We keep getting asked for a wood crusher by mushroom growers and small board shops: a machine that takes whole branches, slabs and bamboo and gives sawdust in one pass. They want about a tonne of green wood an hour, mostly in bits of 3 to 5 mm. Typical feed is a 70 mm branch 1.5 m long, with a 110 mm log now and then. One person feeds it by hand. The sawdust should leave low down at one end under the machine's own power, because nobody wants to buy a blower as well.

It has to go through a 1 m gate and onto our truck, so with everything shut keep it inside 1.8 m long, 1.0 m wide and 1.2 m high, and under 750 kg for the tail lift. It'll stand under a roof on a concrete floor, and we may bolt it down. The sites have 400 V, 50 Hz three-phase on 80 A fuses. The starter is a separate box that we already buy. It has a two-channel 24 V safety circuit and a standstill signal, and its leads end in a size 16B power plug and an 8-pin M12. Nobody should be able to reach anything that's still turning, and that includes the infeed. The person feeding needs a stop button at hand.

Customers will sharpen and swap the worn parts themselves, one person with ordinary hand tools. We expect to sell 300 a year. To hit the price they'll pay, it can't cost us more than about €5,500 to make.

# The design

## What a tonne an hour means

A 70 x 1,500 branch holds 5.8 litres, about 5.8 kg green. A tonne an hour is therefore one branch every 21 s. The hard moments are short: the seconds in which a branch or a 110 log is being cut. The load cases are:

- a blow of 8 kN when a dull knife meets a knot
- the hammers' own pull at speed
- a belt pull of 3.5 kN

## Slice first, then beat

| Question | Chosen | Alternative | Why it loses |
|---|---|---|---|
| Breaking a log | knives and hammers on one rotor | hammers alone | nothing meters a log that slides into them |
| | | separate chipper and mill | a second rotor, bearings and drive to fit and pay for |
| Feed | slide at 56° | the same 480 floor at 30° | reaches 147 further; about 1,030 wide, over 1,000 |
| | | powered rollers | another drive and its controls, against the cost aim |
| Drive | four-pole motor, belts 250 to 190 | the same motor direct | rim at 46 m/s; blows with 58% of the energy |
| | | two-pole motor direct | rim at 93 m/s; 2.3 times the pull on every hammer |
| Access | hinged hood | lift-off hood | about 42 kg for one person to lift |

The rotor turns at 1,475 x 250 / 190 = 1,941 rpm, so the 600 disc's rim runs at 61 m/s.

## The knives meter the feed

Four knives stand 2 out of the disc. They let wood in at 4 x 2 x 32.3 / cos 56° = 0.46 m/s along the slope. At an estimated 10 J/cm³, a 70 branch takes 38.5 cm² x 46 cm/s x 10 J = 18 kW. A 30 kW motor gives about 28 kW at the rotor, which leaves 10 kW for the hammers.

A 110 log would take 44 kW, or 216 N m, for 3 s. The drive peaks at 308 N m. Where thick logs are common, the 1 mm shims under the knives come out and the anvils are reset to 0.6. Slice and feed halve, and at 14 J/cm³ the log takes 31 kW for 6.5 s. Thicker shims make up for regrinding.

The throat is 168 wide between the side anvils and about 137 high above the bottom anvil. A corner deflector leads wood into the knives' circle.

## Holding the rotor together

A knife of about 1 kg pulls outward with 1 x 0.177 x 203² = 7.3 kN. Three M12 bolts hold it, in a pocket whose end is 0.5 away if they slip.

Twelve hammers swing on four rods, so they can fold back from something hard. Each pulls 0.31 x 0.246 x 203² = 3.1 kN. Three hammers, the rod and its sleeves make about 19 kN over a span of 195. Taken as an even load, 19 kN x 195 / 8 = 0.46 kN m, or roughly 340 MPa in a 24 rod. S355 would have nothing left, so the rods are hardened 42CrMo4, which yields at about 750. That's twice the stress, but the hammers' blows still have to be added.

The shaft runs in two spherical roller bearings. The front one is clamped and sets the knife gap; the rear one floats. Left bare between casing and bearings, the shaft could catch a sleeve, so a fixed perforated cover arches over it on each side. The hopper stands 3 beside the front cover and leaves no room for its second foot; there it's screwed to a lug on the deck. Four paddles between disc and rod ring move the air that carries the sawdust out.

## A gap that survives regrinding

The anvils are set 0.6 from the knives. Each slides down the 56° slope on bolts in slots and hangs on M6 setting screws, so one turn closes the gap by 0.56. There is 20 of travel to follow a reground edge. Deck ribs between casing and aprons limit how far the cut tilts the anvils toward the knives. I estimate that an 8 kN blow still closes the gap by 0.32 at the top of the side anvil. That leaves 0.28, or 0.08 at the closest setting of 0.4, less the front bearing's axial play and the disc's runout. Those have to be worked out and the gap tested; if it can close, the casing's front must be stiffer or the least setting wider.

## Chamber, screen and hood

Five breaker bars in the hood clear the hammers by 15 to 22. Below, a half-round screen has 1,271 holes of 10, or 0.10 m² open, and clears the tips by about 19. A hand in the outlet can reach the screen, and for such holes ISO 13857 asks for 20 from the outer face to what moves. Hammers 8 longer would pass only 14 behind it; these pass 22. The disc's rim passes just 20 behind, so the rolled screen's radius has to be checked, and its holes too: above 10 they'd need 80. The wider gap may coarsen the sawdust or slow its way out, which has to be tested. Fines fall into the space behind it and leave through an outlet 250 high.

The hood hinges at the outlet end and comes to rest on a gas spring at about 134°. Two M16 swing bolts shut it, and a locking switch holds it until the starter reports standstill. The stop button sits on the hopper's outer wall.

## A stand that keeps off the running speeds

The motor turns at 24.6 Hz and the rotor at 32.3. With 8 mm leg walls and eight floor anchors, I estimate sway at 18 Hz along the shaft and 50 Hz across it. Without anchors that doesn't hold, so bolting down is a condition of use.

## Pieces and processes at 300 a year

No press tool pays at this volume. Laser-cut plate and stock sections carry most of the machine.

| Pieces | Material | Process and what it asks |
|---|---|---|
| Skid, cross members, legs | S235 channel 80 x 43 | sawn square, drilled, welded |
| Casing, deck, hopper, guard | S235 plate and sheet | laser, bent or rolled; flat outlines, few bends |
| Hood wrapper | S355, 6 | laser, rolled |
| Bearing pads | S235 | laser; milled, tapped and reamed on the welded frame, so both line up |
| Disc, hub, paddles, rod ring | S355 | disc flame-cut and turned; welded, stress relieved, machined, balanced |
| Knives | D2 | milled soft, hardened, ground |
| Hammers, breaker bars, anvils | wear steel 450 HB | laser, drilled; anvil edges ground |
| Hammer rods | 42CrMo4 | turned, hardened, ground |
| Shaft | C45 | turned, keyways milled, seats ground |
| Bearing housings, caps, pulleys | cast iron | cast with draft, then turned |

Both bearing housings are the same casting; only their caps differ.

**Bought:** the 200L motor, 21310 bearings, seals, four SPB belts, gas spring, locking switch, stop button, 16B and M12 connectors, and fasteners.

## Order of assembly

1. Weld the skid and legs, set the lower casing in, and close the deck round it.
2. Weld on the hopper, machine the pads, paint.
3. Lay in the screen.
4. Build the rotor on its balanced weldment, lower it in, dowel and bolt the housings, then screw on the shaft's two covers.
5. Hang and set the anvils; fit and wire the hood switch and stop button.
6. Pin the hood and snap on its spring.
7. Set the motor on the skid with its rails already bolted on, and wire it; fit guard back, pulleys, belts and guard cover.
8. Grease and run empty.

## Check against the brief

| Target | Verdict |
|---|---|
| 1 t/h green | to be tested; estimate 1.2 to 1.5 t/h, set by the screen |
| Bits of 3 to 5 mm | to be tested with the 10 mm holes |
| 110 mm log | met for room (168 x 137); cutting load to be tested |
| Slabs and bamboo | room for slabs up to 168 wide; how wide are the buyer's? Bamboo's long fibres to be tested |
| Sawdust leaves low, unaided | outlet is low at one end; air flow to be tested |
| 1.8 x 1.0 x 1.2 m, shut | met: about 1.56 x 0.88 x 1.01 m; 1.60 long with the motor right out; to be checked with the infeed's extension folded |
| Under 750 kg | met by estimate, 640 kg without the infeed's extension, which has 110 left |
| 80 A fuses | met at the motor's rated 55 A; current at starting and during a thick log to be tested |
| Starter's plugs and signals | met: 16B inlet, 8-pin M12, two channels, lock released at standstill; the starter's current for a second lock to be checked |
| Nothing turning within reach | **missed** |
| Stop button at hand | met, but the rotor has no brake and coasts; run-down to be timed, and a brake added if the closed infeed still lets a hand in |
| Service by one person | swapping: the hood opens to 134° and the anvils come out up the hopper, reach with tools and handling to be tested; sharpening: **missed** with hand tools, as the hardened knives and the anvils need a grinder. Would the buyer accept a spare set to swap in while the blunt one is out for grinding? |
| €5,500 | not costed; the parts list, extension included, has to be priced before release; gravity feed, stock channel, laser plate and one housing casting serve it |

The open infeed is the serious miss. The hopper floor is 480 long, shorter than an arm, so a hand can reach the knives, and a long log needs a hand on its tail until they take it. That needs closing before sale. A floor of 850, about an arm's length, would make the machine some 1,090 wide, so lengthening the hopper alone won't do. It needs a closed extension to at least that length, which folds away for the gate and which a second locking switch holds out until the rotor stands. That takes the stop button with it and lifts the feeding edge by 370 x sin 56° = 307; the reach through its mouth has to be tested. The extension and its lock aren't in the model that follows, and it can't be released until infeed, knife gap, price and the strength of the rotor's rods and welds are settled.

One smaller point stays open: the upright joint beside the hopper is only lapped, without a seal. If dust gets through on test, the hood's lip needs one. The fatigue life of the welds hasn't been worked out, and on the rotor a cracked one could throw a hammer rod. Those seams need that sum and an overspeed test before sale, and may have to grow.

design.py (build123d, millimetres) builds the pieces and their assembly, and ends with product, the parts list, where each made piece names the folder of its shop programs. Its other words: bodies: what moves as one, the first standing still; joins: how the copies of a body hold; joints: a tree, each at 0 in the pose drawn; after: joints that move first; holds_by: the pair that keeps a setting, or hand, or load; flexible: thin and springy; stops: copies that meet at the end of a range; loops: pins that close a linkage; couples: gears, screws, belts and cables; cables: drawn only; order: each copy with the way it comes from, and how far; show: about six seconds of the product at work; comes_out: pulls right out; along: threaded on before the wire is fixed; in_place: wound, tied or threaded where it sits; yearly: how many are made in a year; spec: the ratings, loads, sizes and flows of such a product; drives: what moves each axis; tools: tool points with their payload; harnesses: wires and cables with their ends, holds and runs, cut to length. Part 1 of 5:

FILE: design.py
"""Disc wood crusher with hammers and screen: 600 disc, 30 kW. x = 0 at the rotor's axis, y = 0 in the middle of the casing."""

from math import acos, asin, atan2, copysign, cos, degrees, hypot, radians, sin, sqrt, tan

from build123d import *


UP = (Align.CENTER, Align.CENTER, Align.MIN)
DOWN = (Align.CENTER, Align.CENTER, Align.MAX)
SIDES = (-1, 1)
FLIP = Rot(180, 0, 0)
EDGE = 1  # chamfer on turned edges
LEAD_IN, LEAD_IN_L = 0.7, 2  # where a seal or a bearing enters
HOLLOW_DRAFT = 2  # in the hollows of castings
BEAD_ROOM = 6  # beside a fillet weld
UNIT_PLAY = 0.1  # round what moves in a bought unit
COARSE = {4: 0.7, 5: 0.8, 6: 1, 8: 1.25, 10: 1.5, 12: 1.75, 16: 2}  # ISO 261 pitches
CLEARANCE = {4: 4.5, 5: 5.5, 6: 6.6, 8: 9, 10: 11, 16: 17.5, 20: 22}  # ISO 273 holes
COUNTERSINK = {8: 18}  # for ISO 10642 heads

# Frame
CHANNEL_H, CHANNEL_FLANGE = 80, 43
CHANNEL_T = 5  # flanges parallel and as thick as the web
SKID_X0, SKID_X1 = -405, 1020
WEB_Y = 234  # backs of the skid rails and legs
FRAME_Y = WEB_Y + CHANNEL_FLANGE
MIDDLE_MEMBER_X, MOTOR_MEMBER_X = 172, 446  # backs of the inner cross members
LEG_X = 202
LEG_T = 8  # on its anchors the stand sways at 18 Hz along the shaft and at 50 Hz across it; the motor turns at 25 and the rotor at 32
GUSSET_L, GUSSET_H, GUSSET_Y = 118, 134, 262
PLATE_T, SHELL_T, BEND_R = 6, 4, 5
DECK_Z, DECK_X0, DECK_X1 = 550, -400, 425
LEG_L = DECK_Z - PLATE_T - CHANNEL_H
APRON_H = 58
PAD_L, PAD_W, PAD_T, FOOT_BOLT_D = 250, 54, 16, 16
DOWEL_D, DOWEL_L, DOWEL_TIGHT, DOWEL_THREAD = 10, 40, 0.01, (6, 10)  # ISO 8735 pull dowels, m6 in H7 holes; they are drawn from under the deck
DOWEL_LEAD, DOWEL_FLAT = (2, 0.5), 0.2  # the flat lets the air out of a blind hole
DOWEL_IN, DOWEL_DEPTH, DOWEL_WAY = 16, 19, 14  # how far they stand in the housings; the holes there and in the deck
DOWEL_X, DOWEL_OUT = 66, 8  # from the middle of a pad
DOWELS = [(way * DOWEL_X, DOWEL_OUT) for way in SIDES]
ANCHOR_Y, ANCHOR_HOLE = 205, 14  # for M12 floor anchors, close to the rails

# Lower casing; heights from the rotor's axis
AXIS_Z = 635
CASE_R, CASE_Y = 355, 140
INSIDE_Y = CASE_Y - PLATE_T
DECK_RIB_W, DECK_RIB_H = WEB_Y - PLATE_T - CASE_Y, APRON_H - BEAD_ROOM  # between casing and apron at each leg
AIR_HOLE_D = 104
FLOOR_ANGLE, ROOF_ANGLE = 20, 25
OUTLET_X, OUTLET_H = -452, 250
ROOF_LIP, FLOOR_LIP = 10, 3
OUTLET_LOW = OUTLET_X * tan(radians(FLOOR_ANGLE)) - CASE_R / cos(radians(FLOOR_ANGLE))
OUTLET_HIGH = OUTLET_LOW + OUTLET_H + SHELL_T / cos(radians(FLOOR_ANGLE)) + SHELL_T / cos(radians(ROOF_ANGLE))
ROOF_KNEE = OUTLET_HIGH - (OUTLET_X + CASE_R) * tan(radians(ROOF_ANGLE))
DECK_TAIL_X = sqrt(CASE_R**2 - (AXIS_Z - DECK_Z) ** 2)  # where the casing's floor passes the deck
SCREEN_R, SCREEN_T, SCREEN_W = 317, 3, 266
SCREEN_HOLE, SCREEN_PITCH, SCREEN_ROWS, SCREEN_ROW_ANGLE, SCREEN_ACROSS = 10, 14.5, 77, 2.25, 17  # 38% of the screen is open
LEDGE_T, LEDGE_GAP = 10, 0.5
SCREEN_END_W, SCREEN_END_L = 30, 246

# Perforated guard over the shaft and the air intake behind the casing
INTAKE_R, INTAKE_W, INTAKE_T, INTAKE_BEND = 60, 70, 2, 3
INTAKE_FOOT_X, INTAKE_SCREW_X, INTAKE_SCREW_D = 92, 80, 6
INTAKE_HOLE, INTAKE_PITCH, INTAKE_ROWS, INTAKE_ROW_ANGLE, INTAKE_ACROSS = 8, 12.5, 17, 10, 5
INTAKE_Y = CASE_Y + BEAD_ROOM + INTAKE_W / 2
INTAKE_SCREWS = [(side * INTAKE_SCREW_X, INTAKE_Y - CASE_Y) for side in SIDES]
COVER_LUG_W, COVER_LUG_H, COVER_LUG_T = 30, 40, 12  # holds the shaft's front cover where the hopper leaves no room for a foot

# Hood, hinge and lock; heights from the rotor's axis
HOOD_RISE = 18  # straight skirt under the arch
HOOD_PLAY = 2.5  # each side, wherever the hood passes the casing
HOOD_Y = CASE_Y + HOOD_PLAY
HOOD_INSIDE_Y = HOOD_Y - PLATE_T
HOOD_EDGE_X = 55  # the front wall ends beside the hopper
WRAPPER_R = CASE_R - PLATE_T  # inside; this one skin is the milling chamber's wall
CREST_X, CREST_R = 63, WRAPPER_R - 2  # the casing's front rises behind the hopper, and the hood's wrapper closes over its edge
CREST_LIP_W, CREST_GAP = 30, 7  # a lip in the hood carries the seal behind that edge
CREST_SEAL_R, CREST_SEAL_H = WRAPPER_R - CREST_LIP_W / 2, 10  # half-round sponge, squeezed by 30%
LIP_X0, LIP_X1, LIP_GAP, LIP_T, LIP_SET_IN = 40, 67, 2, 3, 2 * HOOD_PLAY  # laps behind the casing's front and closes the slot beside the hopper
STRIP_L, STRIP_H, STRIP_T, STRIP_X, STRIP_LAP = 256, 40, 8, 202, 12
STRIP_LEAD_IN = 4
BAR_W, BAR_T, BAR_L, BAR_R, BAR_ANGLES = 36, 8, 200, 320, (40, 65, 90, 115, 140)  # about the arch's centre; they clear the hammers by 15 to 22
BAR_SCREW_D, BAR_SCREWS_Y = 8, (-70, 0, 70)
HOOD_RIB_T, HOOD_RIB_IN = 10, 14  # behind each bar, and so far inward of its screws
HINGE_X, HINGE_UP = -366, 6
HINGE_PIN_D, HINGE_TUBE_D, HINGE_TUBE_BORE, HINGE_TUBE_L = 12.7, 22, 13, 287  # the pin is 1/2 inch bright bar
HINGE_PIN_L, PIN_CHAMFER = 326, 1.5
SPLIT_PIN_Y, SPLIT_PIN_HOLE, PIN_PLAY = 152, 3.2, 0.5
LUG_W, LUG_L, LUG_T, LUG_TOP, LUG_LEAN = 46, 88, 10, 13, 21
LUG_RELIEF, LUG_RELIEF_L = 4, 25  # its depth, and its length below the pin
LOCK_X, LOCK_Y, LOCK_PIN_D, LOCK_PIN_L = 385, 55, 16, 290
LOCK_LUG_T, LOCK_LUG_R, LOCK_HEEL_R, LOCK_HEEL_AT, LOCK_STEP_AT = 8, 18, 30, (-45, -25), (-24, -2)  # about the pin; the step clears the hood
SWING_BOLT_D, SWING_BOLT_L, SWING_THREAD_L, EYE_D, EYE_W = 16, 100, 38, 32, 17  # DIN 444 B
LOCK_GAP = EYE_W + 2  # between a pair of lugs
CATCH_UP, CATCH_T, CATCH_X1, CATCH_W, CATCH_SLOT_W, CATCH_CORNER = 58, 10, 405, 170, 18, 4
HANDLE_D, HANDLE_W, HANDLE_H, HANDLE_BEND, HANDLE_ANGLE = 12, 130, 55, 20, 32
TYPE_PLATE_W, TYPE_PLATE_T, TYPE_PLATE_FROM, TYPE_PLATE_ARC = 80, 1, 126, 8  # the last two in degrees round the arch

# Gas spring behind the hood. It is longest when the hood stands over its hinge, so it balances the 42 kg on both sides of that within 22 N m.
# Past 134 degrees it outweighs the hood, which so comes to rest on the spring, well above the deck.
GAS_L, GAS_STROKE, GAS_ROD_D, GAS_ROD_L, GAS_TUBE_D, GAS_TUBE_L = 604, 250, 10, 298, 22, 303
BALL_D, BALL_RISE, BALL_THREAD, BALL_FLATS = 13, 13, (8, 16.5), 11  # DIN 71803 ball studs
SOCKET_D, SOCKET_L = 20, 24  # DIN 71805 sockets
GAS_TOP, GAS_FOOT = (-214, 780), (-260, 262)  # x and z of the studs on the shut hood and on the leg
GAS_SHUT = hypot(GAS_FOOT[0] - GAS_TOP[0], GAS_FOOT[1] - GAS_TOP[1])
STUD_PAD_L, STUD_PAD_W, STUD_PAD_T, STUD_PAD_Y = 70, 50, 12, FRAME_Y
ARM_FOOT_W, ARM_FOOT_H, ARM_FOOT_T = 100, 80, 8
ARM_W, ARM_H, ARM_WALL, ARM_R, ARM_L = 40, 60, 4, 8, STUD_PAD_Y - HOOD_Y - ARM_FOOT_T  # reaches past the deck's edge

# Hopper; s runs up its floor from the casing's wall
HOPPER_X0, HOPPER_X1, HOPPER_Z, HOPPER_ANGLE, HOPPER_L = 65, 265, 575, 56, 480
HOPPER_X = (HOPPER_X0 + HOPPER_X1) / 2
HOPPER_W = HOPPER_X1 - HOPPER_X0 - 2 * SHELL_T
BACK_LEAN = 22  # the top of the back wall leans in at 45 degrees
RIM_ANGLE, RIM_W, RIM_T, RIM_L, RIM_CORNER = 6, 12, 8, 260, 5
POST_X, POST_W, POST_T = 230, 40, 8
POST_H = HOPPER_Z - DECK_Z + (FRAME_Y - CASE_Y) * tan(radians(HOPPER_ANGLE))
THROAT_Z0, THROAT_Z1, THROAT_R, THROAT_PLAY, BACK_Z = 572, 858, 276, 2, 875
SPOUT_ANGLE, SPOUT_MOUTH_ANGLE = 64, 45  # the roof that leads the log into the throat, and its lead-in under the rim
DEFLECTOR_X, DEFLECTOR_Z, DEFLECTOR_L = 210, 791, 108  # where it meets the roof's end and the casing, and how far it runs up the roof
ANVIL_T, ANVIL_L, ANVIL_PLAY, ANVIL_BOLT_D = 12, 450, 0.5, 12
SIDE_ANVIL_N, SIDE_ANVIL_TOP, SIDE_ANVIL_TOE = 147, 392, 10
SIDE_EDGE_N, OUTER_EDGE_N = 130, 112  # the outer anvil's edge ends where the knives' tips leave it
ANVIL_BOLTS_S = (120, 345)
SIDE_BOLTS_S, SIDE_BOLTS_N = (186, 378), 83
ANVIL_OUT, SIDE_ANVIL_OUT, UPPER_SLOT_OUT, SIDE_SLOTS_IN = 20, 8, 32, (36, 48)  # room along the slots
ANVIL_WEAR = 20  # each anvil follows its reground edge so far down the slope
SHOULDER_BACK = 13  # of the side and outer anvils from the casing's front
SETTER_D, SETTER_L, SETTER_LUG_W, SETTER_LUG_T = 6, 40, 16, 12  # the setting screws that the anvils hang on, and their lugs
SETTER_S, SETTER_X, SETTER_N = 410, 55, 50  # their heads up the slope; on the floor from its middle, and on the walls
WINDOW_W, WINDOW_L, WINDOW_R = 30, 80, 6  # in the anvils; lug and screw lie in it, under the face that the wood slides on
SLOT_W, SINK_D = 13, 27  # clearance and countersink for ISO 10642 M12

# Rotor; z of its pieces is the product's y
DISC_D, DISC_T, DISC_Y = 600, 25, -122
DISC_BACK = DISC_Y + DISC_T
KNIVES, KNIFE_L, KNIFE_W, KNIFE_T, KNIFE_R = 4, 200, 70, 14, 177
KNIFE_BEVEL, KNIFE_RELIEF = 38, 4  # both from the disc's face; the feed takes 1 degree of the relief at the knife's inner end
KNIFE_HEAD_SUNK = 4  # keeps the bolts' heads under the relieved face
KNIFE_OUT = 2  # projection from the disc: it sets the slice, and so meters the feed
KNIFE_GAP, LEAST_GAP = 0.6, 0.4  # to the anvils as set, and the closest that they may be set
SHIM_T = 1  # under each knife; thicker ones make up for regrinding, and without it the slice is 1
KNIFE_SEAT = KNIFE_T + SHIM_T - KNIFE_OUT
KNIFE_BOLT_D, KNIFE_BOLT_PITCH, KNIFE_BOLT_BACK = 12, 70, 44
CHIP_SLOT_W, CHIP_SLOT_R, POCKET_L, POCKET_R, KNIFE_CORNER = 40, 18, KNIFE_L + 1, 6.5, 7
ANVIL_REACH = CASE_Y + DISC_Y - KNIFE_OUT - KNIFE_GAP  # of the anvils' edges past the casing's outer face
ANVIL_IN = (KNIFE_GAP - LEAST_GAP) / cos(radians(HOPPER_ANGLE))  # a new anvil's way down the slope to the least gap
THROAT_LIFT = (CASE_Y + DISC_Y) * tan(radians(HOPPER_ANGLE))  # the log passes the casing's front so much higher than it meets the disc
HUB_D, HUB_L, DISC_BORE, SPIGOT_PLAY = 110, 110, 100, 0.1
NOSE_GAP = 4  # the hub's nose fills the front air hole but for this slot, which passes no fingertip (ISO 13857)
NOSE_D, NOSE_L, NOSE_BORE = AIR_HOLE_D - 2 * NOSE_GAP, 16, 78  # over the shaft's collar
LIFT_HOLE, LIFT_R, LIFT_Y = 20, 235, -17  # for a shackle, in each paddle, in the plane of the rotor's centre of mass
RING_D, RING_BORE, RING_T, RING_Y = 520, 300, 12, 98
PADDLE_R0, PADDLE_R1, PADDLE_T, PADDLE_BACK = 110, 260, 8, 72
ROD_D, ROD_HOLE, ROD_R, ROD_ANGLE, ROD_SOCKET, ROD_Y1 = 24, 24.2, 215, 30, 18, 124
KEEPER_W, KEEPER_L, KEEPER_T, KEEPER_PITCH, KEEPER_NOTCH, KEEPER_SCREW_D = 20, 60, 5, 36, 4.5, 8
ROD_Y0, NOTCH_Y, NOTCH_W, NOTCH_R = DISC_BACK - ROD_SOCKET + 1, RING_Y + RING_T + KEEPER_T / 2, KEEPER_T + 0.4, 0.5
HAMMERS_A_ROD, HAMMER_W, HAMMER_T, HAMMER_REACH, HAMMER_EYE, HAMMER_PLAY = 3, 50, 8, 82, 25, 1  # the tips pass 22 behind the screen's outer face; ISO 13857 asks for 20
HAMMER_HEEL, HAMMER_HEEL_R = 28, 15  # behind the eye
SLEEVE_D, SLEEVE_SHORT, SLEEVE_MIDDLE, SLEEVE_LONG = 32, 15, 46.5, 53
HAMMER_PITCH = SLEEVE_LONG + HAMMER_T + HAMMER_PLAY
QUARTERS = [Rot(0, 0, k * 360 / KNIVES) for k in range(KNIVES)]
RODS = [quarter * Rot(0, 0, ROD_ANGLE) * Pos(ROD_R, 0) for quarter in QUARTERS]
KEEPERS = [rod * Pos(KEEPER_NOTCH - (ROD_D + KEEPER_W) / 2, 0) for rod in RODS]
KEEPER_SCREWS = [keeper * Pos(0, side * KEEPER_PITCH / 2) for keeper in KEEPERS for side in SIDES]
KNIFE_HOLES = [Pos(k * KNIFE_BOLT_PITCH, -KNIFE_BOLT_BACK) for k in (-1, 0, 1)]
KNIFE_BOLTS = [quarter * Pos(KNIFE_R, 0) * hole for quarter in QUARTERS for hole in KNIFE_HOLES]

# Bearings and shaft
BEARING_BORE, BEARING_D, BEARING_W = 50, 110, 27  # spherical roller bearing 21310
ROLLERS, ROLLER_D, ROLLER_L, ROLLER_CIRCLE_R, ROLLER_ROWS = 16, 13, 10, 41, 13  # in each of two rows, so far apart
INNER_RING_R, CAGE_R, CAGE_T, RING_CHAMFER, GREASE_GROOVE_R = 35.5, 42, 4, 2, 1.5
HOUSING_Y, HOUSING_W, HOUSING_D = 275, 56, 150  # HOUSING_Y is the outer face
HOUSING_MID_Y = HOUSING_Y - HOUSING_W / 2
FOOT_L, FOOT_H, FOOT_BOLT_X, PEDESTAL_W = 248, 27, 101, 142
PEDESTAL_ROOT_R, FOOT_CORNER_R, WAIST_R = 8, 3, 20
SOLE = DECK_Z + PAD_T - AXIS_Z
HOUSING_DRAFT, SOLE_STOCK, FOOT_HOLE, BOLT_SEAT_D, BOLT_SEAT_H = 1, 4, 18, 34, 25
NIPPLE_SEAT_D, NIPPLE_SEAT_R, NIPPLE_THREAD, GREASE_WAY_D = 14, 72.5, (6, 8), 4
NIPPLE_FLATS, NIPPLE_HEXAGON_H, NIPPLE_BORE, NIPPLE_BALL_D, NIPPLE_BALL_AT = 7, 3, 2.5, 1.8, 9.6  # DIN 71412 A
NIPPLE_OUTLINE = [(2.4, -5.5), (3, -4.9), (3, 3), (2.45, 4.4), (2.45, 5.8), (3.25, 6.8), (3.25, 7.9), (1.6, 10.5), (1, 10.5), (1, 10), (0, 10), (0, -5.5)]
SEAT_DEPTH, BEARING_FLOAT, ABUTMENT_D, RACE_R = 41.5, 1.5, 98, 47.8
FRONT_SHOULDER_Y, REAR_SHOULDER_Y = SEAT_DEPTH - HOUSING_Y, HOUSING_Y - SEAT_DEPTH + BEARING_FLOAT
CAP_D, CAP_T, CAP_CHAMFER, CAP_PCD, CAP_SCREW_ANGLE = 146, 12, 2, 128, 77
CAP_SCREWS = PolarLocations(CAP_PCD / 2, 3, CAP_SCREW_ANGLE).locations
CAP_HOLE, CAP_THREAD, CAP_RECESS, CAP_RECESS_R, CAP_BOSS_D, CAP_BOSS_H = CLEARANCE[6], (6, 16), 4, 4, 80, 8
BLIND_SPIGOT_L, THROUGH_SPIGOT_L = SEAT_DEPTH - BEARING_W, SEAT_DEPTH - BEARING_W - 2 * BEARING_FLOAT
SHAFT_D, COLLAR_D, COLLAR_L, COLLAR_ROOT_R = 60, 76, 24, 4
HUB_SEAT_D, TAIL_D, PULLEY_SEAT_D = 65, 45, 40
UNDERCUT_R, UNDERCUT_DEPTH, UNDERCUT_FLAT, UNDERCUT_W = 0.8, 0.3, 1.4, 2.5  # DIN 509 E
SEAL_D, CAP_SEAL_D, SEAL_W = 80, 62, 8  # DIN 3760; the lips in the housings face outward, to let spent grease out and no dust in
SEAL_RIM_T, SEAL_WEB_T, SEAL_LIP = 2.5, 2.2, [(2.8, 2.2), (2.8, 7.5), (1.8, 7.5), (0, 5.8), (1.6, 2.2), (1.8, 0)]  # the lip, as it lies stretched on the shaft
SEAL_WALL, HOUSING_EYE_D, CAP_EYE_D = 3, 70, 50  # the wall behind each seal, and its openings
CAGE_ROOM = 2  # beside the bearing
KM10, KM13 = (50, 70, 11, 6, 2.5), (65, 85, 12, 7, 3)  # DIN 981 lock nuts: thread, outside, width, width and depth of the slots
MB10, MB13 = (50, 74, 1.25, 6), (65, 92, 1.5, 8)  # DIN 5406 tab washers: bore, outside, thickness, width of the inner tab
TAB_H, OUTER_TABS, OUTER_TAB_L, OUTER_TAB_W = 2.5, 13, 6, 5
JOURNAL_D, SEAT_PLAY = BEARING_BORE + 0.015, 0.02  # m5 under the bearings, g6 under hub and pulley
FRONT_THREAD_Y, HUB_THREAD_Y, REAR_THREAD_Y = FRONT_SHOULDER_Y - BEARING_W, DISC_Y + HUB_L, REAR_SHOULDER_Y + BEARING_W
THREAD_L, HUB_THREAD_L, RELIEF, END_THREAD, CENTRE_D = 14, 16, 3, (16, 36), 8.5
SHAFT_Y0 = FRONT_THREAD_Y - THREAD_L
NUT_THREADS = [(KM10[0], 1.5, SHAFT_Y0, FRONT_THREAD_Y), (KM10[0], 1.5, REAR_THREAD_Y + THREAD_L, REAR_THREAD_Y), (KM13[0], 2, HUB_THREAD_Y + HUB_THREAD_L, HUB_THREAD_Y)]  # diameter, pitch, start, end
TAB_SLOT_IN, TAB_PLAY = 5, 0.5  # a tab's slot runs so far under the seat, and ends with the thread
HUB_KEY, PULLEY_KEY, MOTOR_KEY = (18, 11, 70, 7, 4.4), (12, 8, 80, 5, 3.3), (16, 10, 100, 6, 4.3)  # DIN 6885: width, height, length, depth in shaft and in hub

# Motor, IEC 200L on feet; lengths from its shaft's shoulder
MOTOR_X, MOTOR_Y, MOTOR_TRAVEL = 795, 313, 35
MOTOR_H, MOTOR_A, MOTOR_B, MOTOR_C, MOTOR_K, MOTOR_FOOT_T, MOTOR_FOOT_W = 200, 318, 305, 133, 18.5, 25, 388
MOTOR_PAW_L, MOTOR_PAW_W = 369, 84  # each of its two feet
PAW_WEB_X, PAW_WEB_UP, PAW_WEB = 122, 55, (24, 100, 329)
PAW_RIB_PITCH, PAW_RIB_T, PAW_RIB = 124, 34, [(120, -180), (186, -180), (150, -60), (120, -60)]
MOTOR_SHAFT_D, MOTOR_SHAFT_L, MOTOR_JOURNAL_D, MOTOR_JOURNAL_L, MOTOR_END_THREAD = 55, 110, 63, 603, (20, 42)
BARREL_R, FIN_R, FIN_FROM, FIN_TO, FIN_T = 168, 199, 110, 440, 4
FINS = [(FIN_R, 23, -35, 110), (FIN_R, 23, 105, 110), (189, 9, 245, 50)]  # of each bank: tips' radius, number, first angle, spread
SPINE_W, EYE_PAD_AT, EYE_PAD_L, EYE_PAD_T, EYE_THREAD = 72, 190, 150, 22, (20, 35)  # the flat along the top, and the pad for a lifting eye
RATING_PLATE, RATING_ANGLE, RATING_AT = (5, 42, 122), 133, 222
MOTOR_BOSS_AT = 3
DRIVE_SHIELD = [(0, MOTOR_BOSS_AT), (70, MOTOR_BOSS_AT), (76, 25), (170, 50), (186, 64), (186, FIN_FROM), (0, FIN_FROM)]
FAN_SHIELD = [(0, FIN_TO), (176, FIN_TO), (176, 495), (76, 520), (0, 520)]
SHIELD_LUG_R, SHIELD_LUG_D, SHIELD_LUG_L, SHIELD_LUGS_AT = 189, 28, 46, (66, FIN_TO)
FAN_AT, FAN_R, FAN_T, BLADES, BLADE_R, BLADE_L, BLADE_H = 530, 150, 4, 7, 95, 140, 70
COWL_R, COWL_FROM, COWL_TO, COWL_T, COWL_CORNER, COWL_NOTCH = 205, 435, 638, 2, 28, 58
COWL_SCREW_AT, COWL_SCREW_D, COWL_SCREW_ANGLES = 468, 8, (45, 135)
GRILLE_R, GRILLE_PITCH, GRILLE_HOLE, DISH_R0, DISH_R1, DISH_DEPTH = 124, 14, 9.5, 135, 147, 9
BOX_AT, BOX_L, BOX_H, BOX_ROOT, BOX_OUT, BOX_CORNER = 188, 170, 156, 140, 280, 24  # terminal box
BOX_LID, LID_LAP, LID_EDGE_R, LID_T, LID_SCREW_D, LID_SCREW_IN = 25, 2, 8, 5, 6, 17
BOX_GLAND_OUT, BOX_GLAND_AT = 250, 208
MOTOR_GLAND = (32, 36, 35, 20.5, 9)  # thread, across flats, height, cable, length of thread
BOARD_OUT, BOARD, STUD_PITCH, STUD_ROWS, EARTH_STUD, EARTH_BOSS_D = 244, (52, 84), 26, (24, 52), (-66, 24), 20  # terminal board
STUD_D, STUD_L, LINK_W, LINK_T, CABLE_LUG_T = 8, 16, 16, 2, 1.5
BOX_WALL, BOX_DEPTH = 8, 95
CORE_R, CORE_L, CORE_AT, AIR_GAP, CORE_ROOM_L = 104, 210, MOTOR_C + MOTOR_B / 2, 0.7, 330  # its rotor
RAIL_W, RAIL_H, RAIL_X0 = 100, 48, 454
RAIL_X1 = 1052
RAIL_Z = CHANNEL_H + RAIL_H
MOTOR_Z = RAIL_Z + MOTOR_H
RAILS_Y = (MOTOR_Y - MOTOR_C - MOTOR_B, MOTOR_Y - MOTOR_C)
RAIL_SLOT_X0, RAIL_SLOT_W, MOTOR_BOLT_D, RAIL_BOLT_D, RAIL_STUD_UP = 528, 18, 16, 12, 22
RAIL_GAUGE, RAIL_BOLT_Y, CROSS_SLOT_L = 26, 26, 70  # the rails' bolts stand RAIL_GAUGE from the backs of the cross members
RAIL_BOLTS_X = (MOTOR_MEMBER_X + RAIL_GAUGE, SKID_X1 - CHANNEL_FLANGE + RAIL_GAUGE)
RAIL_BLOCK_L, RAIL_BLOCK_T = 36, 12
BOLT_PLATE_L, BOLT_PLATE_W, BOLT_PLATE_T = 50, 82, 12
RAIL_SPACER_D, RAIL_SPACER_BORE, RAIL_SPACER_L = 30, 14, RAIL_H - CHANNEL_T
JACK_D, JACK_L, JACK_NUT_H, JACK_UP, JACK_IN = 16, 100, 8, 20, 28  # jack screws, above the rails and inboard of their slots
JACK_LUG_W, JACK_LUG_H, JACK_LUG_T, JACK_LUG_AT = 36, 38, 20, MOTOR_TRAVEL + 1  # from the motor's foot
FOOT_EARTH_X, FOOT_EARTH_AT, EARTH_X, EARTH_Y, EARTH_HOLE = 183, 180, 862, 258, CLEARANCE[STUD_D]  # earth studs on the motor's foot and on the skid

# Supply connector between the flanges of a rear leg: surface housing of size 16B, with four 80 A pins
INLET_Z, INLET_GLAND_ROOM = 270, 50
INLET_L, INLET_W, INLET_H, INLET_WALL, INLET_CORNER = 93, 44, 84, 4.5, 5
INLET_FOOT_L, INLET_FOOT_W, INLET_FOOT_T = 117, 57, 6
INLET_PIVOT_D, INLET_PIVOT_Z, INLET_LEVER_T, INLET_LEVER_OUT = 8, 64, 1.5, 34
INSERT_H, INSERT_COLLAR, INSERT_WALL, INSERT_PIN_D = 20, 16, 2, 6
INSERT_PINS = GridLocations(16, 0, 5, 1).locations
INLET_SCREW_D, INLET_SCREWS = 5, GridLocations(105, 45, 2, 2).locations
INLET_ON_WEB = Location((CHANNEL_H + LEG_L / 2 - INLET_Z, LEG_T, CHANNEL_H / 2), (-90, 0, 0))

# Belt drive and guard
BELTS, GROOVE_PITCH, GROOVE_W, GROOVE_TOP, GROOVE_DEPTH, GROOVE_EDGE, BELT_H = 4, 19, 14, 3.5, 17.5, 12.5, 13  # ISO 4183 SPB
ROTOR_PULLEY_D, MOTOR_PULLEY_D, PULLEY_Y = 190, 250, 335
GROOVE_ANGLES = {ROTOR_PULLEY_D: 34, MOTOR_PULLEY_D: 38}
HUB_REACH = PULLEY_Y - MOTOR_Y  # both hubs stand out so far in front of the rims
PULLEY_W = (BELTS - 1) * GROOVE_PITCH + 2 * GROOVE_EDGE
SHAFT_Y1 = PULLEY_Y + PULLEY_W - 2  # short of the pulley's face, so that the end washer clamps
PULLEY_KEY_Y = (MOTOR_Y + SHAFT_Y1) / 2
ROTOR_HUB_D, ROTOR_BOSS_D, ROTOR_BORE_EDGE = 80, 88, 0.5
MOTOR_HUB_D, MOTOR_BOSS_D, MOTOR_HUB_L, END_WASHER_T = 100, 108, 112, 8
ROTOR_WASHER_D, MOTOR_WASHER_D = 60, 75
PULLER_THREAD, PULLER_IN = (10, 20), 12  # two in each pulley, so far inside the edge of its boss
ROTOR_RIM_BORE, MOTOR_RIM_BORE, PULLEY_WEB, WEB_FILLET = 140, 196, 18, 8
MOTOR_AT = (MOTOR_X, MOTOR_Z - AXIS_Z)  # from the rotor's axis
GUARD_Y, GUARD_T, GUARD_DEPTH, GUARD_ROTOR_R, GUARD_MOTOR_R = 327, 2, 130, 120, 140
GUARD_BACK_T = 4  # it carries the cover on two posts
GUARD_POST_D, GUARD_POST_THREAD, GUARD_HUB_GAP = 20, (8, 20), 5
SHROUD_D, SHROUD_WALL, SHROUD_L = 101.6, 3.6, 32
COVER_L, COVER_H, COVER_T, COVER_BORE, COVER_CORNER = 280, 150, 8, 108, 10  # its face round the motor pulley's hub
COVER_Y = GUARD_Y - GUARD_BACK_T - 3  # it moves with the motor, 3 in front of the slot in the guard's back
COVER_ARM_W, COVER_ARM_T, COVER_ARM_END = 40, 16, 22  # under the nuts of the motor's two rear bolts
COVER_ARM_REACH = COVER_Y - COVER_T - RAILS_Y[1]
VENT_W, VENT_PITCH = 6, 20  # ISO 13857 allows slots of 6 at 10 from what moves
FACE_VENT_L, FACE_VENTS, FACE_VENT_ROWS = 60, 40, 136  # in each of two rows, so far apart
BAND_VENT_L, BAND_VENTS = 90, 16  # round each pulley
BELT_ANGLE = degrees(atan2(MOTOR_AT[1], MOTOR_AT[0]))
BAND_ENDS = [(Pos(MOTOR_AT) * Pos(MOTOR_TRAVEL, 0), GUARD_MOTOR_R, 0), (Pos(), GUARD_ROTOR_R, BELT_ANGLE + 180)]  # centre, radius, and the way that the vents face
GUARD_POSTS = [(MOTOR_AT[0] * share, MOTOR_AT[1] * share) for share in (0.2, 0.7)]
BRACKET_W, BRACKET_FOOT, BRACKET_BOLT_Y, BRACKET_BOLT_PITCH, BRACKET_BOLT_D, DECK_BRACKET_X = 90, 82, 258, 56, 10, 290
BRACKET_T, BRACKET_BEND = 8, 10
DECK_BRACKET_H, SKID_BRACKET_H, BRACKET_HOLE, BRACKET_HOLE_X = 75, 160, CLEARANCE[BRACKET_BOLT_D], BRACKET_BOLT_Y - GUARD_Y + GUARD_BACK_T

# Locking hood switch and stop button; the switch's lengths run from its tongue
SWITCH_X, SWITCH_Y, SWITCH_Z = 284, 167, AXIS_Z  # level with the hinge, so that the tongue enters straight
SWITCH_L, SWITCH_W, SWITCH_DEEP, SWITCH_HEAD, SWITCH_ENTRY = 190, 40, 42, 32, 100
SWITCH_HOLES, SWITCH_HOLES_AT, SWITCH_HOLE_D, SWITCH_SCREW_D = (130, 30), 94, 5.3, 5
SWITCH_LID_L, SWITCH_LID_T, SWITCH_ROOM = 112, 3, (50, SWITCH_W - 16, 34)  # the room for its terminals
SWITCH_CORNER, SWITCH_LID_SCREWS, SWITCH_LID_HEAD, SWITCH_RELEASE = 2, (100, 32), (2.8, 1.5), (5, 2)  # the last two: radius, height
SWITCH_SCREWS = [Pos(SWITCH_HOLES_AT, 0) * place for place in GridLocations(*SWITCH_HOLES, 2, 2)]
SWITCH_ENTRIES = [Location((SWITCH_ENTRY, side * SWITCH_W / 2, SWITCH_DEEP / 2), (-90 * side, 0, 0)) for side in SIDES]
TONGUE_W, TONGUE_T, TONGUE_IN, TONGUE_L, TONGUE_PLAY, TONGUE_HOLES = 16, 3, 8, 74, 1, (44, 58)
STAND_RIM, SWITCH_SLOT_L, SWITCH_SLOT_W = 12, 11, 6  # of stand and tongue bracket round their screws; their slots set the tongue in line
STOP_AT, STOP_HOLES, STOP_SCREW_D = Location((-52, 350), -90), (54, 40), 4  # on the hopper's right wall, at the feeder's hand
STOP_SCREWS = GridLocations(*STOP_HOLES, 2, 2).locations
STOP_PAD_L, STOP_PAD_W = 72, 58
STOP_SIDE, STOP_CORNER, STOP_BASE_H, STOP_LID_H, STOP_WALL, STOP_BOSS_D, STOP_BOSS_H = 68, 5, 27, 26, 2.5, 8, 3
STOP_ENTRY_Z, STOP_TRAVEL, STOP_BLOCKS = 13.5, 5, (20, 30, 34)  # two contact blocks
STOP_HEAD, STOP_STEM, STOP_COLLAR, STOP_LATCH = (40, 19), (18, 15), (29.5, 11), (22, 16)  # diameter, height
STOP_ENTRY = Location((STOP_SIDE / 2, 0, STOP_ENTRY_Z), (0, 90, 90))
GLAND_THREAD_L, GLAND_GRIP, CONTROL_GLAND = 8, 15, (20, 25, 27, 5.9)  # thread, across flats, height, cable
M12_D, M12_H, M12_FLATS, M12_HEXAGON_H = 12, 16, 24, 5  # the control socket
M12_CUP_D, M12_CUP_DEPTH, M12_PIN_D, M12_PIN_L, M12_PIN_CIRCLE, M12_KEY_D = 8.3, 9, 0.8, 6, 5.5, 1.4
M12_RING = PolarLocations(M12_PIN_CIRCLE / 2, 7, 180).locations  # the eighth pin stands in the middle; these are evenly spaced

# P-clips lead the stop button's cable down the casing's front, across the deck's tail and along the rear deck
CLIP_D, CLIP_W, CLIP_T, CLIP_GAP, CLIP_BEND, CLIP_LEG, CLIP_SCREW_AT, CLIP_SCREW_D = 6, 12, 0.8, 0.2, 1.9, 17.5, 11.5, 5
CLIP_LINER, CLIP_LIP, CLIP_RIM, CLIP_RUN, CLIP_ARC = 1.5, 0.8, 1.2, 4, 275
CLIP_H = CLIP_D / 2 + CLIP_LINER + CLIP_T
WALL_CLIP_X, WALL_CLIPS_Z, TAIL_CLIP_X, TAIL_CLIPS_Y, REAR_CLIP_X, REAR_CLIP_Y = 312, (750, 645), 365, (-125, -15, 95), 298, SWITCH_Y + SWITCH_DEEP / 2
WALL_CLIP_HOLES = [(WALL_CLIP_X + CLIP_SCREW_AT, z - AXIS_Z) for z in WALL_CLIPS_Z]
TAIL_CLIP_HOLES = [(TAIL_CLIP_X + CLIP_SCREW_AT - (DECK_TAIL_X + DECK_X1) / 2, y) for y in TAIL_CLIPS_Y]
REAR_CLIP_HOLE = (REAR_CLIP_X, REAR_CLIP_Y + CLIP_SCREW_AT - CASE_Y)

HEXAGONS = {6: (10, 4, 5.2), 8: (13, 5.3, 6.8), 10: (16, 6.4, 8.4), 12: (18, 7.5, 10.8), 16: (24, 10, 14.8), 20: (30, 12.5, 18)}  # across flats, head, nut
SOCKET_HEADS = {4: (7, 3), 5: (8.5, 4)}  # head, key
WASHERS = {5: (5.3, 10, 1), 10: (10.5, 20, 2), 12: (13, 24, 2.5), 16: (17, 30, 3)}  # ISO 7089: bore, outside, thickness
LOCK_WASHERS = {6: (6.5, 10.8, 1.8), 8: (8.7, 13.5, 2.5), 12: (13, 19.5, 2.5), 16: (17, 25.4, 3.4), 20: (21.4, 30.7, 3.4)}  # DIN 25201 pairs
FLANGE_NUTS = {5: (8, 5, 11.8, 1), 16: (24, 16, 34.5, 2.4)}  # DIN 6923: across flats, height, diameter and thickness of the flange
LARGE_WASHER, NYLON_COLLARS = (13, 37, 3), {8: 2.4, 10: 3, 12: 3.6, 16: 4.8}


def polar(r, angle, centre=(0, 0)):
    return (centre[0] + r * cos(radians(angle)), centre[1] + r * sin(radians(angle)))


def slope(s, n=0):
    """The point s up the hopper's floor and n above its underside, seen from the side."""
    return polar(n, 90 - HOPPER_ANGLE, polar(s, 180 - HOPPER_ANGLE))


def span(x0, y0, x1, y1):
    """The corners of a rectangle."""
    return [(x0, y0), (x1, y0), (x1, y1), (x0, y1)]


def wrap(circles):
    """The face inside a taut line round circles (centre, radius) that are given anticlockwise."""
    pairs = list(zip(circles, circles[1:] + circles[:1]))
    leaves = [degrees(atan2(b[1] - a[1], b[0] - a[0]) - acos((ra - rb) / hypot(b[0] - a[0], b[1] - a[1]))) for (a, ra), (b, rb) in pairs]
    with BuildSketch(mode=Mode.PRIVATE) as face:
        with BuildLine():
            for k, ((a, ra), (b, rb)) in enumerate(pairs):
                middle = leaves[k - 1] + (leaves[k] - leaves[k - 1]) % 360 / 2
                ThreePointArc(polar(ra, leaves[k - 1], a), polar(ra, middle, a), polar(ra, leaves[k], a))
                Line(polar(ra, leaves[k], a), polar(rb, leaves[k], b))
        make_face()
    return face.sketch


def plate(length, width, thickness, holes=(), d=0):
    with BuildPart() as part:
        Box(length, width, thickness, align=UP)
        if holes:
            with Locations(*holes):
                Hole(d / 2)
    return part.part


def ring(bore, outside, length):
    with BuildPart() as part:
        Cylinder(outside / 2, length, align=UP)
        Hole(bore / 2)
    return part.part


def turned(outline):
    """A round body from its half section: radius, z and, where a corner is rounded."""
    with BuildPart() as part:
        with BuildSketch(Plane.XZ) as half:
            Polygon(*[corner[:2] for corner in outline], align=None)
            for r, z, radius in [corner for corner in outline if len(corner) > 2]:
                fillet(half.vertices().sort_by_distance((r, z, 0))[0], radius)
        revolve(axis=Axis.Z)
    return part.part


def core_hole(d, length):
    """Diameter and depth of the drilled hole under a blind thread."""
    return round(d - COARSE[d], 1), length + 3 * COARSE[d]


def tapped_hole(d, length):
    core, depth = core_hole(d, length)
    Hole(d / 2, length)
    Hole(core / 2, depth)


def round_pin(d, length):
    with BuildPart() as pin:
        Cylinder(d / 2, length)
        chamfer(pin.edges().filter_by(GeomType.CIRCLE), PIN_CHAMFER)
    return pin.part


def channel(length, height=CHANNEL_H, flange=CHANNEL_FLANGE, wall=CHANNEL_T):
    """Along x about its middle, the back on y = 0, the flanges toward +y, standing on z = 0."""
    with BuildPart() as part:
        with BuildSketch(Plane.YZ):
            Polygon(*span(0, 0, flange, height), align=None)
            Polygon(*span(wall, wall, flange, height - wall), align=None, mode=Mode.SUBTRACT)
        extrude(amount=length / 2, both=True)
    return part.part


def folded(points, width, side, radius, thickness=SHELL_T):
    """A strip along points, with its metal on that side of them and that radius on their line."""
    with BuildPart() as part:
        with BuildSketch():
            with BuildLine():
                FilletPolyline(*points, radius=radius)
                offset(amount=thickness, side=side)
            make_face()
        extrude(amount=width / 2, both=True)
    return part.part


# ---- Frame


def make_skid_rail():
    return channel(SKID_X1 - SKID_X0)


def make_rear_skid_rail():
    with BuildPart() as rail:
        add(channel(SKID_X1 - SKID_X0))
        with Locations((MOTOR_X - (SKID_X0 + SKID_X1) / 2, BRACKET_BOLT_Y - WEB_Y, CHANNEL_H)):
            with GridLocations(BRACKET_BOLT_PITCH, 0, 2, 1):
                Hole(BRACKET_HOLE / 2, 2 * CHANNEL_T)  # for the guard
        with Locations((EARTH_X - (SKID_X0 + SKID_X1) / 2, EARTH_Y - WEB_Y, CHANNEL_H)):
            Hole(EARTH_HOLE / 2, 2 * CHANNEL_T)
    return rail.part


def make_cross_member():
    with BuildPart() as member:
        add(channel(2 * WEB_Y))
        with Locations(*[(side * ANCHOR_Y, RAIL_GAUGE, CHANNEL_T) for side in SIDES]):
            Hole(ANCHOR_HOLE / 2, CHANNEL_T)
    return member.part


def make_motor_member():
    with BuildPart() as member:
        add(make_cross_member())
        with Locations(*[(-y - RAIL_BOLT_Y, RAIL_GAUGE, CHANNEL_H) for y in RAILS_Y]):
            Hole(SLOT_W / 2, 2 * CHANNEL_T)
    return member.part


def make_leg():
    return channel(LEG_L, wall=LEG_T)


def make_connector_leg():
    with BuildPart() as leg:
        add(make_leg())
        with Locations(INLET_ON_WEB):
            Hole(INLET_GLAND_ROOM / 2, LEG_T)
            with Locations(*INLET_SCREWS):
                Hole(INLET_SCREW_D / 2, LEG_T)
    return leg.part


def make_gusset():
    with BuildPart() as gusset:
        with BuildSketch():
            Polygon((0, 0), (GUSSET_L, 0), (0, GUSSET_H), align=None)
        extrude(amount=PLATE_T)
    return gusset.part


def deck_side(side):
    """x as in the product; y from the casing's wall."""
    with BuildPart() as deck:
        with Locations(((DECK_X0 + DECK_X1) / 2, side * (FRAME_Y - CASE_Y) / 2)):
            Box(DECK_X1 - DECK_X0, FRAME_Y - CASE_Y, PLATE_T, align=UP)
        with Locations(*[(way * FOOT_BOLT_X, side * (HOUSING_MID_Y - CASE_Y)) for way in SIDES]):
            Hole(FOOT_HOLE / 2)  # under the pad's threads
        with Locations(*[(x, side * (HOUSING_MID_Y + out - CASE_Y)) for x, out in DOWELS]):
            Hole(DOWEL_WAY / 2)
    return deck.part


def make_front_deck():
    with BuildPart() as deck:
        add(deck_side(-1))
        with Locations((-INTAKE_SCREW_X, CASE_Y - INTAKE_Y)):
            Hole(INTAKE_SCREW_D / 2)  # for the shaft's cover
    return deck.part


def make_rear_deck():
    with BuildPart() as deck:
        add(deck_side(1))
        with Locations((DECK_BRACKET_X, BRACKET_BOLT_Y - CASE_Y)):
            with GridLocations(BRACKET_BOLT_PITCH, 0, 2, 1):
                Hole(BRACKET_HOLE / 2)  # for the guard
        with Locations(*INTAKE_SCREWS):
            Hole(INTAKE_SCREW_D / 2)
        with Locations(REAR_CLIP_HOLE):
            Hole(CLIP_SCREW_D / 2)
    return deck.part


def make_deck_nose():
    return plate(-CASE_R - DECK_X0, 2 * CASE_Y, PLATE_T)


def make_deck_tail():
    return plate(DECK_X1 - DECK_TAIL_X, 2 * CASE_Y, PLATE_T, TAIL_CLIP_HOLES, CLIP_SCREW_D)


def make_apron():
    return plate(DECK_X1 - DECK_X0, APRON_H, PLATE_T)


def make_deck_rib():
    """Keeps the cut from tilting the anvils into the knives. Its upper corners clear the deck's seams."""
    with BuildPart() as rib:
        with BuildSketch() as outline:
            Rectangle(DECK_RIB_W, DECK_RIB_H)
            chamfer(outline.vertices().group_by(Axis.Y)[-1], BEAD_ROOM)
        extrude(amount=PLATE_T)
    return rib.part


def make_bearing_pad():
    with BuildPart() as pad:
        add(plate(PAD_L, PAD_W, PAD_T, [(way * FOOT_BOLT_X, 0) for way in SIDES], FOOT_BOLT_D))
        with Locations(*DOWELS):
            Hole(DOWEL_D / 2)
    return pad.part


# ---- Lower casing: drawn about the rotor's axis as seen from the front


def casing_outline():
    foot = polar(CASE_R, FLOOR_ANGLE - 90)
    with BuildSketch(mode=Mode.PRIVATE) as outline:
        with BuildLine():
            Polyline((CASE_R, 0), (-CASE_R, 0), (-CASE_R, ROOF_KNEE), (OUTLET_X, OUTLET_HIGH), (OUTLET_X, OUTLET_LOW), foot)
            CenterArc((0, 0), CASE_R, FLOOR_ANGLE - 90, 90 - FLOOR_ANGLE)
        make_face()
        Circle(AIR_HOLE_D / 2, mode=Mode.SUBTRACT)
    return outline.sketch


def arch(radius, rise):
    """A half round on a straight skirt, standing on the casing's joint."""
    with BuildSketch(mode=Mode.PRIVATE) as outline:
        with BuildLine():
            CenterArc((0, rise), radius, 0, 180)
            Polyline((-radius, rise), *([(-radius, 0), (radius, 0)] if rise else []), (radius, rise))
        make_face()
    return outline.sketch


def make_casing_back():
    with BuildPart() as wall:
        extrude(casing_outline(), PLATE_T, dir=(0, 0, 1))
    return wall.part


def make_casing_front():
    """The side and outer anvils reach through notches beside its throat."""
    low, high, left, right = THROAT_Z0 - AXIS_Z, THROAT_Z1 - AXIS_Z, HOPPER_X0 + SHELL_T, HOPPER_X1 - SHELL_T
    with BuildPart() as wall:
        with BuildSketch():  # it rises behind the hopper
            add(arch(CREST_R, HOOD_RISE))
            Polygon(*span(CREST_X, 0, 2 * CASE_R, 2 * CASE_R), align=None, mode=Mode.INTERSECT)
            add(casing_outline())
        extrude(amount=PLATE_T)
        with BuildSketch():  # throat: the knives' circle, seen along the hopper's floor
            with Locations((0, THROAT_LIFT)):
                Circle(THROAT_R)
            Polygon(*span(left + ANVIL_T, low, right - ANVIL_T, high), align=None, mode=Mode.INTERSECT)
            for x0, x1, edge_n in ((left, HOPPER_X, SIDE_EDGE_N), (HOPPER_X, right, OUTER_EDGE_N)):
                Polygon(*span(x0, low, x1, HOPPER_Z - AXIS_Z + (edge_n + THROAT_PLAY) / cos(radians(HOPPER_ANGLE))), align=None)
        extrude(amount=PLATE_T, mode=Mode.SUBTRACT)
        with Locations(*WALL_CLIP_HOLES):
            Hole(CLIP_SCREW_D / 2)
    return wall.part

def make_casing_floor():
    with BuildPart() as floor:
        with BuildSketch():
            with BuildLine():
                Line(polar(-FLOOR_LIP, FLOOR_ANGLE, (OUTLET_X, OUTLET_LOW)), polar(CASE_R, FLOOR_ANGLE - 90))
                CenterArc((0, 0), CASE_R, FLOOR_ANGLE - 90, 90 - FLOOR_ANGLE)
                offset(amount=SHELL_T, side=Side.LEFT)
            make_face()
        extrude(amount=INSIDE_Y, both=True)
    return floor.part


def casing_end_line():
    """The upright wall under the hinge, bent out as the outlet's roof."""
    return [(-CASE_R, 0), (-CASE_R, ROOF_KNEE), polar(-ROOF_LIP, ROOF_ANGLE, (OUTLET_X, OUTLET_HIGH))]


def make_casing_end():
    return folded(casing_end_line(), 2 * INSIDE_Y, Side.LEFT, BEND_R)


def make_screen_ledge():
    with BuildPart() as ledge:
        with BuildSketch():
            add(arch(CASE_R - SHELL_T - LEDGE_GAP, 0))
            Circle(SCREEN_R + SCREEN_T, mode=Mode.SUBTRACT)
        extrude(amount=LEDGE_T)
    return ledge.part


def perforation(rows, row_angle, across, pitch):
    """Angle and place along the axis of each hole of a half round, in staggered rows."""
    return [(90 + (row - (rows - 1) / 2) * row_angle, (k - (across - row % 2 - 1) / 2) * pitch) for row in range(rows) for k in range(across - row % 2)]


def screen_holes():
    return perforation(SCREEN_ROWS, SCREEN_ROW_ANGLE, SCREEN_ACROSS, SCREEN_PITCH)


def intake_holes():
    return perforation(INTAKE_ROWS, INTAKE_ROW_ANGLE, INTAKE_ACROSS, INTAKE_PITCH)


def on_round(radius, holes):
    return [Rot(0, 0, angle) * Location((radius, 0, z), (0, 90, 0)) for angle, z in holes]


def make_screen():
    with BuildPart() as screen:
        with BuildSketch():
            add(arch(SCREEN_R + SCREEN_T, 0))
            Circle(SCREEN_R, mode=Mode.SUBTRACT)
        extrude(amount=SCREEN_W / 2, both=True)
        with Locations(*on_round(SCREEN_R, screen_holes())):
            Cylinder(SCREEN_HOLE / 2, 3 * SCREEN_T, mode=Mode.SUBTRACT)
    return screen.part


def make_screen_end():
    return plate(SCREEN_END_W, SCREEN_END_L, PLATE_T)


def make_intake_guard():
    deck = DECK_Z - AXIS_Z
    with BuildPart() as guard:
        with BuildSketch():
            with BuildLine():
                FilletPolyline((INTAKE_FOOT_X, deck), (INTAKE_R, deck), (INTAKE_R, 0), radius=INTAKE_BEND + INTAKE_T)
                CenterArc((0, 0), INTAKE_R, 0, 180)
                FilletPolyline((-INTAKE_R, 0), (-INTAKE_R, deck), (-INTAKE_FOOT_X, deck), radius=INTAKE_BEND + INTAKE_T)
                offset(amount=INTAKE_T, side=Side.RIGHT)
            make_face()
        extrude(amount=INTAKE_W / 2, both=True)
        with Locations(*on_round(INTAKE_R, intake_holes())):
            Cylinder(INTAKE_HOLE / 2, 3 * INTAKE_T, mode=Mode.SUBTRACT)
        with Locations(*[Location((x, deck, 0), (90, 0, 0)) for x, _ in INTAKE_SCREWS]):
            Hole(CLEARANCE[INTAKE_SCREW_D] / 2)
    return guard.part


def make_shaft_cover():
    """The same arch in front of the casing. Beside the hopper a lug on the deck takes the place of its foot."""
    deck = DECK_Z - AXIS_Z
    with BuildPart() as cover:
        add(make_intake_guard())
        with Locations((INTAKE_FOOT_X, deck)):
            Box(INTAKE_FOOT_X, 2 * BEAD_ROOM, 2 * INTAKE_W, mode=Mode.SUBTRACT)
        with Locations(Location((INTAKE_R, deck + COVER_LUG_H / 2, 0), (0, 90, 0))):
            Cylinder(CLEARANCE[INTAKE_SCREW_D] / 2, 3 * INTAKE_T, mode=Mode.SUBTRACT)
    return cover.part


def make_cover_lug():
    """About the screw; y is up."""
    return plate(COVER_LUG_W, COVER_LUG_H, COVER_LUG_T, [(0, 0)], INTAKE_SCREW_D)


def make_hinge_lug():
    """About the pin; its upper end is relieved where the hood passes."""
    with BuildPart() as lug:
        with Locations((0, LUG_TOP - LUG_L / 2)):
            Box(LUG_W, LUG_L, LUG_T, align=UP)
        with Locations((0, 0, LUG_T)):
            Box(LUG_W, 2 * LUG_RELIEF_L, LUG_RELIEF, align=DOWN, mode=Mode.SUBTRACT)
        Hole(HINGE_TUBE_BORE / 2)
    return lug.part


def make_lock_lug():
    """About the pin; its foot follows the casing's floor. The catch is clamped onto its top, so that the nuts bend no shell."""
    with BuildPart() as lug:
        with BuildSketch():
            add(wrap([((0, 0), LOCK_LUG_R), (LOCK_HEEL_AT, LOCK_HEEL_R)]))
            Polygon(*span(-LOCK_LUG_R, 0, LOCK_LUG_R, CATCH_UP), align=None)
            Polygon(*span(-LOCK_X, LOCK_STEP_AT[1], LOCK_STEP_AT[0], LOCK_HEEL_R), align=None, mode=Mode.SUBTRACT)
            with Locations((-LOCK_X, 0)):
                Circle(CASE_R, mode=Mode.SUBTRACT)
        extrude(amount=LOCK_LUG_T)
        with Locations((0, -PIN_PLAY / 2)):  # the pin is welded against the side to which the swing bolts pull it
            Hole((LOCK_PIN_D + PIN_PLAY) / 2)
    return lug.part


def make_hinge_pin():
    with BuildPart() as pin:
        add(round_pin(HINGE_PIN_D, HINGE_PIN_L))
        with Locations(*[Location((0, 0, side * SPLIT_PIN_Y), (90, 0, 0)) for side in SIDES]):
            Hole(SPLIT_PIN_HOLE / 2)
    return pin.part


def make_lock_pin():
    return round_pin(LOCK_PIN_D, LOCK_PIN_L)


# ---- Hood


def make_hood_back():
    with BuildPart() as wall:
        extrude(arch(CASE_R, HOOD_RISE), PLATE_T, dir=(0, 0, 1))
        Hole(AIR_HOLE_D / 2)
    return wall.part


def make_hood_front():
    with BuildPart() as wall:
        with BuildSketch():
            add(arch(CASE_R, HOOD_RISE))
            Circle(AIR_HOLE_D / 2, mode=Mode.SUBTRACT)
            Polygon((0, 0), (2 * CASE_R, 0), (2 * CASE_R, 2 * CASE_R), (HOOD_EDGE_X, 2 * CASE_R), (HOOD_EDGE_X, HOOD_RISE), (0, HOOD_RISE), align=None, mode=Mode.SUBTRACT)
        extrude(amount=PLATE_T)
    return wall.part


def lip_strip(edge_x, low, thickness):
    """It runs from the air hole up to the wrapper."""
    with BuildPart() as lip:
        with BuildSketch():
            add(arch(WRAPPER_R, HOOD_RISE))
            Polygon(*span(LIP_X0, low, edge_x, 2 * CASE_R), align=None, mode=Mode.INTERSECT)
            Circle(AIR_HOLE_D / 2, mode=Mode.SUBTRACT)
        extrude(amount=thickness)
    return lip.part


def make_lip_spacer():
    return lip_strip(HOOD_EDGE_X, HOOD_RISE, LIP_SET_IN)


def make_hood_lip():
    return lip_strip(LIP_X1, LIP_GAP, LIP_T)


def make_crest_lip():
    """It follows the wrapper from the hood's lip down to the joint."""
    with BuildPart() as lip:
        with BuildSketch():
            add(arch(WRAPPER_R, HOOD_RISE))
            add(arch(WRAPPER_R - CREST_LIP_W, HOOD_RISE), mode=Mode.SUBTRACT)
            Polygon(*span(LIP_X1, 0, CASE_R, 2 * CASE_R), align=None, mode=Mode.INTERSECT)
        extrude(amount=SHELL_T)
    return lip.part


def make_crest_seal():
    """Its round side rides onto the casing's front as the hood shuts."""
    with BuildPart() as seal:
        with BuildSketch(Plane.XZ.offset(-HOOD_RISE)) as section:
            with Locations((CREST_SEAL_R, 0)):
                Circle(CREST_SEAL_H)
                Rectangle(2 * CREST_SEAL_H, CREST_SEAL_H, align=UP[1:], mode=Mode.INTERSECT)
        extrude(amount=HOOD_RISE)
        revolve(section.sketch, axis=Axis((0, HOOD_RISE, 0), (0, 0, 1)), revolution_arc=90)
        split(bisect_by=Plane.YZ.offset(LIP_X1))
    return seal.part
